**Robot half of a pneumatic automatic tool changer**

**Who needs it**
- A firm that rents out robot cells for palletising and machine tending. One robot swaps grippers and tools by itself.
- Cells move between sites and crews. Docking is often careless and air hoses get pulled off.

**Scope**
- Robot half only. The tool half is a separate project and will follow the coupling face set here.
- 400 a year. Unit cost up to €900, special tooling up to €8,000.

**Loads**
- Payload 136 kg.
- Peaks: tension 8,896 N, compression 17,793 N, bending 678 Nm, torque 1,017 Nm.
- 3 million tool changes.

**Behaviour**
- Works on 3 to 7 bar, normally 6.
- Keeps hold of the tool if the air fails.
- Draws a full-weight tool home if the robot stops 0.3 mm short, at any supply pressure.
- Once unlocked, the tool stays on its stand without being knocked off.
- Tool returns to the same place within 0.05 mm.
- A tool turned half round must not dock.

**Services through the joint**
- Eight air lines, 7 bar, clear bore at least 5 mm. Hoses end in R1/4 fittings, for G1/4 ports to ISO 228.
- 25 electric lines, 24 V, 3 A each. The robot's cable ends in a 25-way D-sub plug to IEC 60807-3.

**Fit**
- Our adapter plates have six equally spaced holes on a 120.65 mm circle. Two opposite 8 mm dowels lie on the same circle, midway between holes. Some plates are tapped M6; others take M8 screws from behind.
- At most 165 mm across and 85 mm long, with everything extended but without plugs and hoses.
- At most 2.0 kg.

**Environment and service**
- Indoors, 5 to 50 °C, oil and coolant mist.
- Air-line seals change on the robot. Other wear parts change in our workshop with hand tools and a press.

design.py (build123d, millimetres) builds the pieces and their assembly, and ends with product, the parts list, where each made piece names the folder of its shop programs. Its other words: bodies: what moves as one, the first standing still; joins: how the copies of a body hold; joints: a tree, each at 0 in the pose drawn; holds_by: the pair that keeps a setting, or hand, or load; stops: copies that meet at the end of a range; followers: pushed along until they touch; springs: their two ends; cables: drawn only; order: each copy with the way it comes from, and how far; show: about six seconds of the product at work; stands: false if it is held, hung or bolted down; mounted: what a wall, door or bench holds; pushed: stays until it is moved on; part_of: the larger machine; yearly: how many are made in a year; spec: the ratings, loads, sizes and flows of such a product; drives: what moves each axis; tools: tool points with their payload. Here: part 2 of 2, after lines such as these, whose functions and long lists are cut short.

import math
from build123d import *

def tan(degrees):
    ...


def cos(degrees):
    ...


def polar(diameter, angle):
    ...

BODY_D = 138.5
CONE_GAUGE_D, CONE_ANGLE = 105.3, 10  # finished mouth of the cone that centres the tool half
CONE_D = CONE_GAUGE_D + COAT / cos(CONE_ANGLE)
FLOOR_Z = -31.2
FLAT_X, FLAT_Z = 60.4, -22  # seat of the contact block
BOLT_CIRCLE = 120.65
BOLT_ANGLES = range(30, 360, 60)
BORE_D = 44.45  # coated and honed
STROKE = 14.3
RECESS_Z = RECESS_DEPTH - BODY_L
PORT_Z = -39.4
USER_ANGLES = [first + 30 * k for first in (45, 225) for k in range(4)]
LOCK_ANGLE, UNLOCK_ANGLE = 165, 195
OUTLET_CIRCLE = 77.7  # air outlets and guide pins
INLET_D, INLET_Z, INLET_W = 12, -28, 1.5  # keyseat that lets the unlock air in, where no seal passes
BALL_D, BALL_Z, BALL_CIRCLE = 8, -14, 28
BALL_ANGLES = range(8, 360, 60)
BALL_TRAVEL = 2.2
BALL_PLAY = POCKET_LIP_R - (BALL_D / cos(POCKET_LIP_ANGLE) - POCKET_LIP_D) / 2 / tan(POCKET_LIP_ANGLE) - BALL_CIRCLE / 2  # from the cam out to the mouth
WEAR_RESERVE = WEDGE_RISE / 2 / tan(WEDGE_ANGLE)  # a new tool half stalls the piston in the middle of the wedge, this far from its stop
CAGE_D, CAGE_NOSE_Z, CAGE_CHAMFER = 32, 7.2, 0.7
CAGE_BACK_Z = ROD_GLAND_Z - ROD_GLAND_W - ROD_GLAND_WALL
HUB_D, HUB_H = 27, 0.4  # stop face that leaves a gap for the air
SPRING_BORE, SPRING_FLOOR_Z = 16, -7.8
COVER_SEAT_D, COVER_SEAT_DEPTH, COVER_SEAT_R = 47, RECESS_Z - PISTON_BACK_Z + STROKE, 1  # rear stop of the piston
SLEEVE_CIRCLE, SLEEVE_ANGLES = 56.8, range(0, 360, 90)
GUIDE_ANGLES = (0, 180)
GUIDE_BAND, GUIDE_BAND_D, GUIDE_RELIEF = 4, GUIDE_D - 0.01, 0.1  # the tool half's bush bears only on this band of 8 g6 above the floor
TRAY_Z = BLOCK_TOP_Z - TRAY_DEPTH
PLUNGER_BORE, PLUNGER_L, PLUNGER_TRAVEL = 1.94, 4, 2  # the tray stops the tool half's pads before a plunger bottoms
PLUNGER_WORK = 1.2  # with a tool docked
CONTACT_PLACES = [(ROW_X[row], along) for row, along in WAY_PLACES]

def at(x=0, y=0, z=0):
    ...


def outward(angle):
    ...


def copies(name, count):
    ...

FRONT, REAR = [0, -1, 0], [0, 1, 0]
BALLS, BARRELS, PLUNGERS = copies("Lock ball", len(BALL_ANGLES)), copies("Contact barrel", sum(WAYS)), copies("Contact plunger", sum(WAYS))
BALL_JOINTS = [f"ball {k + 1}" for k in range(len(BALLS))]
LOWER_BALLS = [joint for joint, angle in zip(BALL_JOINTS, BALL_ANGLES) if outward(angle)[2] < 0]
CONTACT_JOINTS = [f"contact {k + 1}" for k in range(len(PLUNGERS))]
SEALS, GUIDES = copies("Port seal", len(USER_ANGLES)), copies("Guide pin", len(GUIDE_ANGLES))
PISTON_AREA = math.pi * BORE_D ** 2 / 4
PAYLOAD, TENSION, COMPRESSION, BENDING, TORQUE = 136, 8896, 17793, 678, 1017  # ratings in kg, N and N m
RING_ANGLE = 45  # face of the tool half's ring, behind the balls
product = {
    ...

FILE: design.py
    "joints": [
        {"name": "lock", "type": "slide", "on": "body", "moves": "piston", "at": at(z=CAGE_BACK_Z), "axis": FRONT, "range": [-STROKE, 0]},
        *[{"name": joint, "type": "slide", "on": "body", "moves": joint, "at": at(*polar(BALL_CIRCLE, angle), BALL_Z),
           "axis": outward(angle), "range": [-BALL_TRAVEL, round(BALL_PLAY, 2)], "holds_by": "load"} for joint, angle in zip(BALL_JOINTS, BALL_ANGLES)],
        *[{"name": joint, "type": "slide", "on": "body", "moves": joint, "at": at(FLAT_X + x, y, TRAY_Z),
           "axis": FRONT, "range": [-PLUNGER_TRAVEL, 0], "holds_by": "load"} for joint, (x, y) in zip(CONTACT_JOINTS, CONTACT_PLACES)],
    ],
    "stops": [
        {"joint": "lock", "at": 0, "between": ["Cam piston-1", "Ball cage-1"]},
        {"joint": "lock", "at": -STROKE, "between": ["Cam piston-1", "Rear cover-1"]},
    ],
    "followers": [{"joint": joint, "between": [name, "Cam piston-1"], **({"pushed": True} if joint in LOWER_BALLS else {"toward": -1})}
                  for joint, name in zip(BALL_JOINTS, BALLS)],
    "springs": [{"copy": "Lock spring-1", "from": ["body", at(z=RECESS_Z - COVER_SEAT_DEPTH)], "to": ["piston", at(z=SPRING_FLOOR_Z)]}],
    # Air behind the piston: rated at 6 bar, peak at 7. The unlock stroke has the rod's area less, a fifth
    "drives": [{"joint": "lock", "by": ["Body-1", "Cam piston-1"], "rated": round(0.6 * PISTON_AREA), "peak": round(0.7 * PISTON_AREA), "speed": 70}],
    "tools": [{"on": "Ball cage-1", "at": at(), "payload_kg": PAYLOAD}],
    # Supplies. Air, 3 to 7 bar from the robot's four-way valve: the lock port feeds the back of the piston, the unlock port its front,
    # and without air the spring holds the cam on its wedge, with the safety land behind that. Eight user ports lead to the port seals.
    # Signals and tool power, 24 V and 3 A a line from the robot's cable: D-sub socket, contact board, spring contact, way for way.
    "cables": [],
    "order": [
        {"put": ["Body-1"]},
        {"put": ["Drilling plug-1"], "from": REAR, "travel": 15},
        {"put": GUIDES, "from": REAR, "travel": 70},
        {"group": "piston", "steps": [{"put": ["Cam piston-1"]}, {"put": ["Piston O-ring-1"], "from": REAR, "travel": 10}]},
        {"group": "head", "steps": [{"put": ["Pilot head-1"]}, {"put": ["Head dowel-1"], "from": REAR, "travel": 15}]},
        # The lock is built on the bench as a cartridge. Grease holds each ball in its pocket until the rod's lead-in has passed it.
        {"group": "lock", "steps": [
            {"put": ["Ball cage-1"]},
            {"put": ["Rod O-ring-1"], "from": REAR, "travel": 10},
            {"put": ["Cage O-ring-1"], "from": FRONT, "travel": 40},
            *[{"put": [name], "path": [[-BALL_CIRCLE / 2 * v for v in outward(angle)], [0, -30, 0]]} for name, angle in zip(BALLS, BALL_ANGLES)],
            {"put": ["@piston"], "from": REAR, "travel": 50},
            {"put": ["@head"], "from": FRONT, "travel": 20},
            {"put": ["Bonded seal ring-1", "Bonded seal lip-1"], "from": REAR, "travel": 35},
            {"put": ["Head screw-1"], "from": REAR, "travel": 55}]},
        {"put": ["@lock"], "from": REAR, "travel": 80},
        {"put": ["Sleeve-1"], "from": FRONT, "travel": 50},
        {"put": copies("Sleeve screw", len(SLEEVE_ANGLES)), "from": FRONT, "travel": 40},
        {"put": ["Lock spring-1"], "from": REAR, "travel": 50},
        {"put": ["Cover O-ring-1"], "from": REAR, "travel": 10},
        {"put": ["Rear cover-1"], "from": REAR, "travel": 15},
        {"put": copies("Cover screw", len(BOLT_ANGLES)), "from": REAR, "travel": 20},
        {"put": SEALS, "from": FRONT, "travel": 40},
        {"put": ["Key pin-1"], "from": FRONT, "travel": 15},
        # The contacts are pressed in one by one. Their tails are soldered to the board through the two ends of the window, and then the socket from the inner one.
        {"group": "block", "steps": [
            {"put": ["Contact housing-1"]},
            {"put": BARRELS + PLUNGERS, "from": FRONT, "travel": 25},
            {"put": ["Contact board-1"], "from": REAR, "travel": 20},
            {"put": ["D-sub socket-1", "D-sub insert-1"], "from": outward(0), "travel": 15},
            {"put": ["Housing lid-1"], "from": outward(180), "travel": 15}]},
        {"put": ["@block"], "from": outward(0), "travel": 20},
        {"put": copies("Jack post", 2), "from": outward(0), "travel": 25},
    ],
    "show": [
        {"move": {"lock": -STROKE}, "seconds": 1.2},
        {"move": {**dict.fromkeys(CONTACT_JOINTS, -PLUNGER_WORK), **dict.fromkeys(LOWER_BALLS, -BALL_TRAVEL)}, "seconds": 0.6},
        {"move": {"lock": -round(WEAR_RESERVE, 1)}, "seconds": 1.2},
        {"move": {"lock": -STROKE}, "seconds": 1.2},
        {"move": dict.fromkeys(CONTACT_JOINTS, 0), "seconds": 0.6},
        {"move": {"lock": 0}, "seconds": 1.2},
    ],
    "stands": False,
    "mounted": ["Body-1"],
    "part_of": "industrial robot",
    "spec": {
        "grams": 1790,
        "volts": 24,
        "mates": [["Body-1", "G1/4"], ["Body-1", f"PCD {BOLT_CIRCLE}"]],
        "work": [{"drive": "lock", "by": "fluid", "out": "ball 3", "travel": BALL_TRAVEL, "newtons": round(9.81 * PAYLOAD / len(BALLS)), "rated": round(0.6 * PISTON_AREA)}],
        "loads": [
            {"on": "Ball cage-1", "newtons": TENSION, "way": FRONT, "at": at(z=BALL_Z)},
            *[{"on": name, "newtons": round(TENSION / len(BALLS) / cos(RING_ANGLE)), "way": [f - o * tan(RING_ANGLE) for f, o in zip(FRONT, outward(angle))]}
              for name, angle in zip(BALLS, BALL_ANGLES)],
            # The bending moment pries the tool about the cone's mouth.
            {"on": "Ball cage-1", "newtons": round(BENDING * 1000 / (CONE_GAUGE_D / 2)), "way": FRONT, "at": at(z=BALL_Z)},
            {"on": "Body-1", "newtons": COMPRESSION, "way": REAR, "at": at(0, CONE_D / 2, 0)},
            # A missed docking puts the same push on the cage's nose.
            {"on": "Ball cage-1", "newtons": COMPRESSION, "way": REAR, "at": at(z=CAGE_NOSE_Z)},
            # The torque bears on the guide pins' bands; the cone's friction is not counted.
            *[{"on": name, "newtons": round(TORQUE * 1000 / OUTLET_CIRCLE), "way": outward(angle + 90), "at": at(*polar(OUTLET_CIRCLE, angle), FLOOR_Z + GUIDE_BAND / 2)}
              for name, angle in zip(GUIDES, GUIDE_ANGLES)],
            {"in": "Body-1", "bar": 7}],
        "flows": [
            *[{"of": "air", "bar": 7, "in": at(*polar(BODY_D - 4, angle), PORT_Z), "out": at(*polar(OUTLET_CIRCLE, angle), FLOOR_Z - 1), "bore": 6} for angle in USER_ANGLES],
            {"of": "air", "bar": 7, "in": at(*polar(BODY_D - 4, LOCK_ANGLE), PORT_Z), "out": at(HUB_D / 2, 0, RECESS_Z + STROKE / 2)},
            {"of": "air", "bar": 7, "in": at(*polar(BODY_D - 4, UNLOCK_ANGLE), PORT_Z), "out": at(*polar(BORE_D + 2, UNLOCK_ANGLE), INLET_Z - INLET_W / 2)}],
    },
}
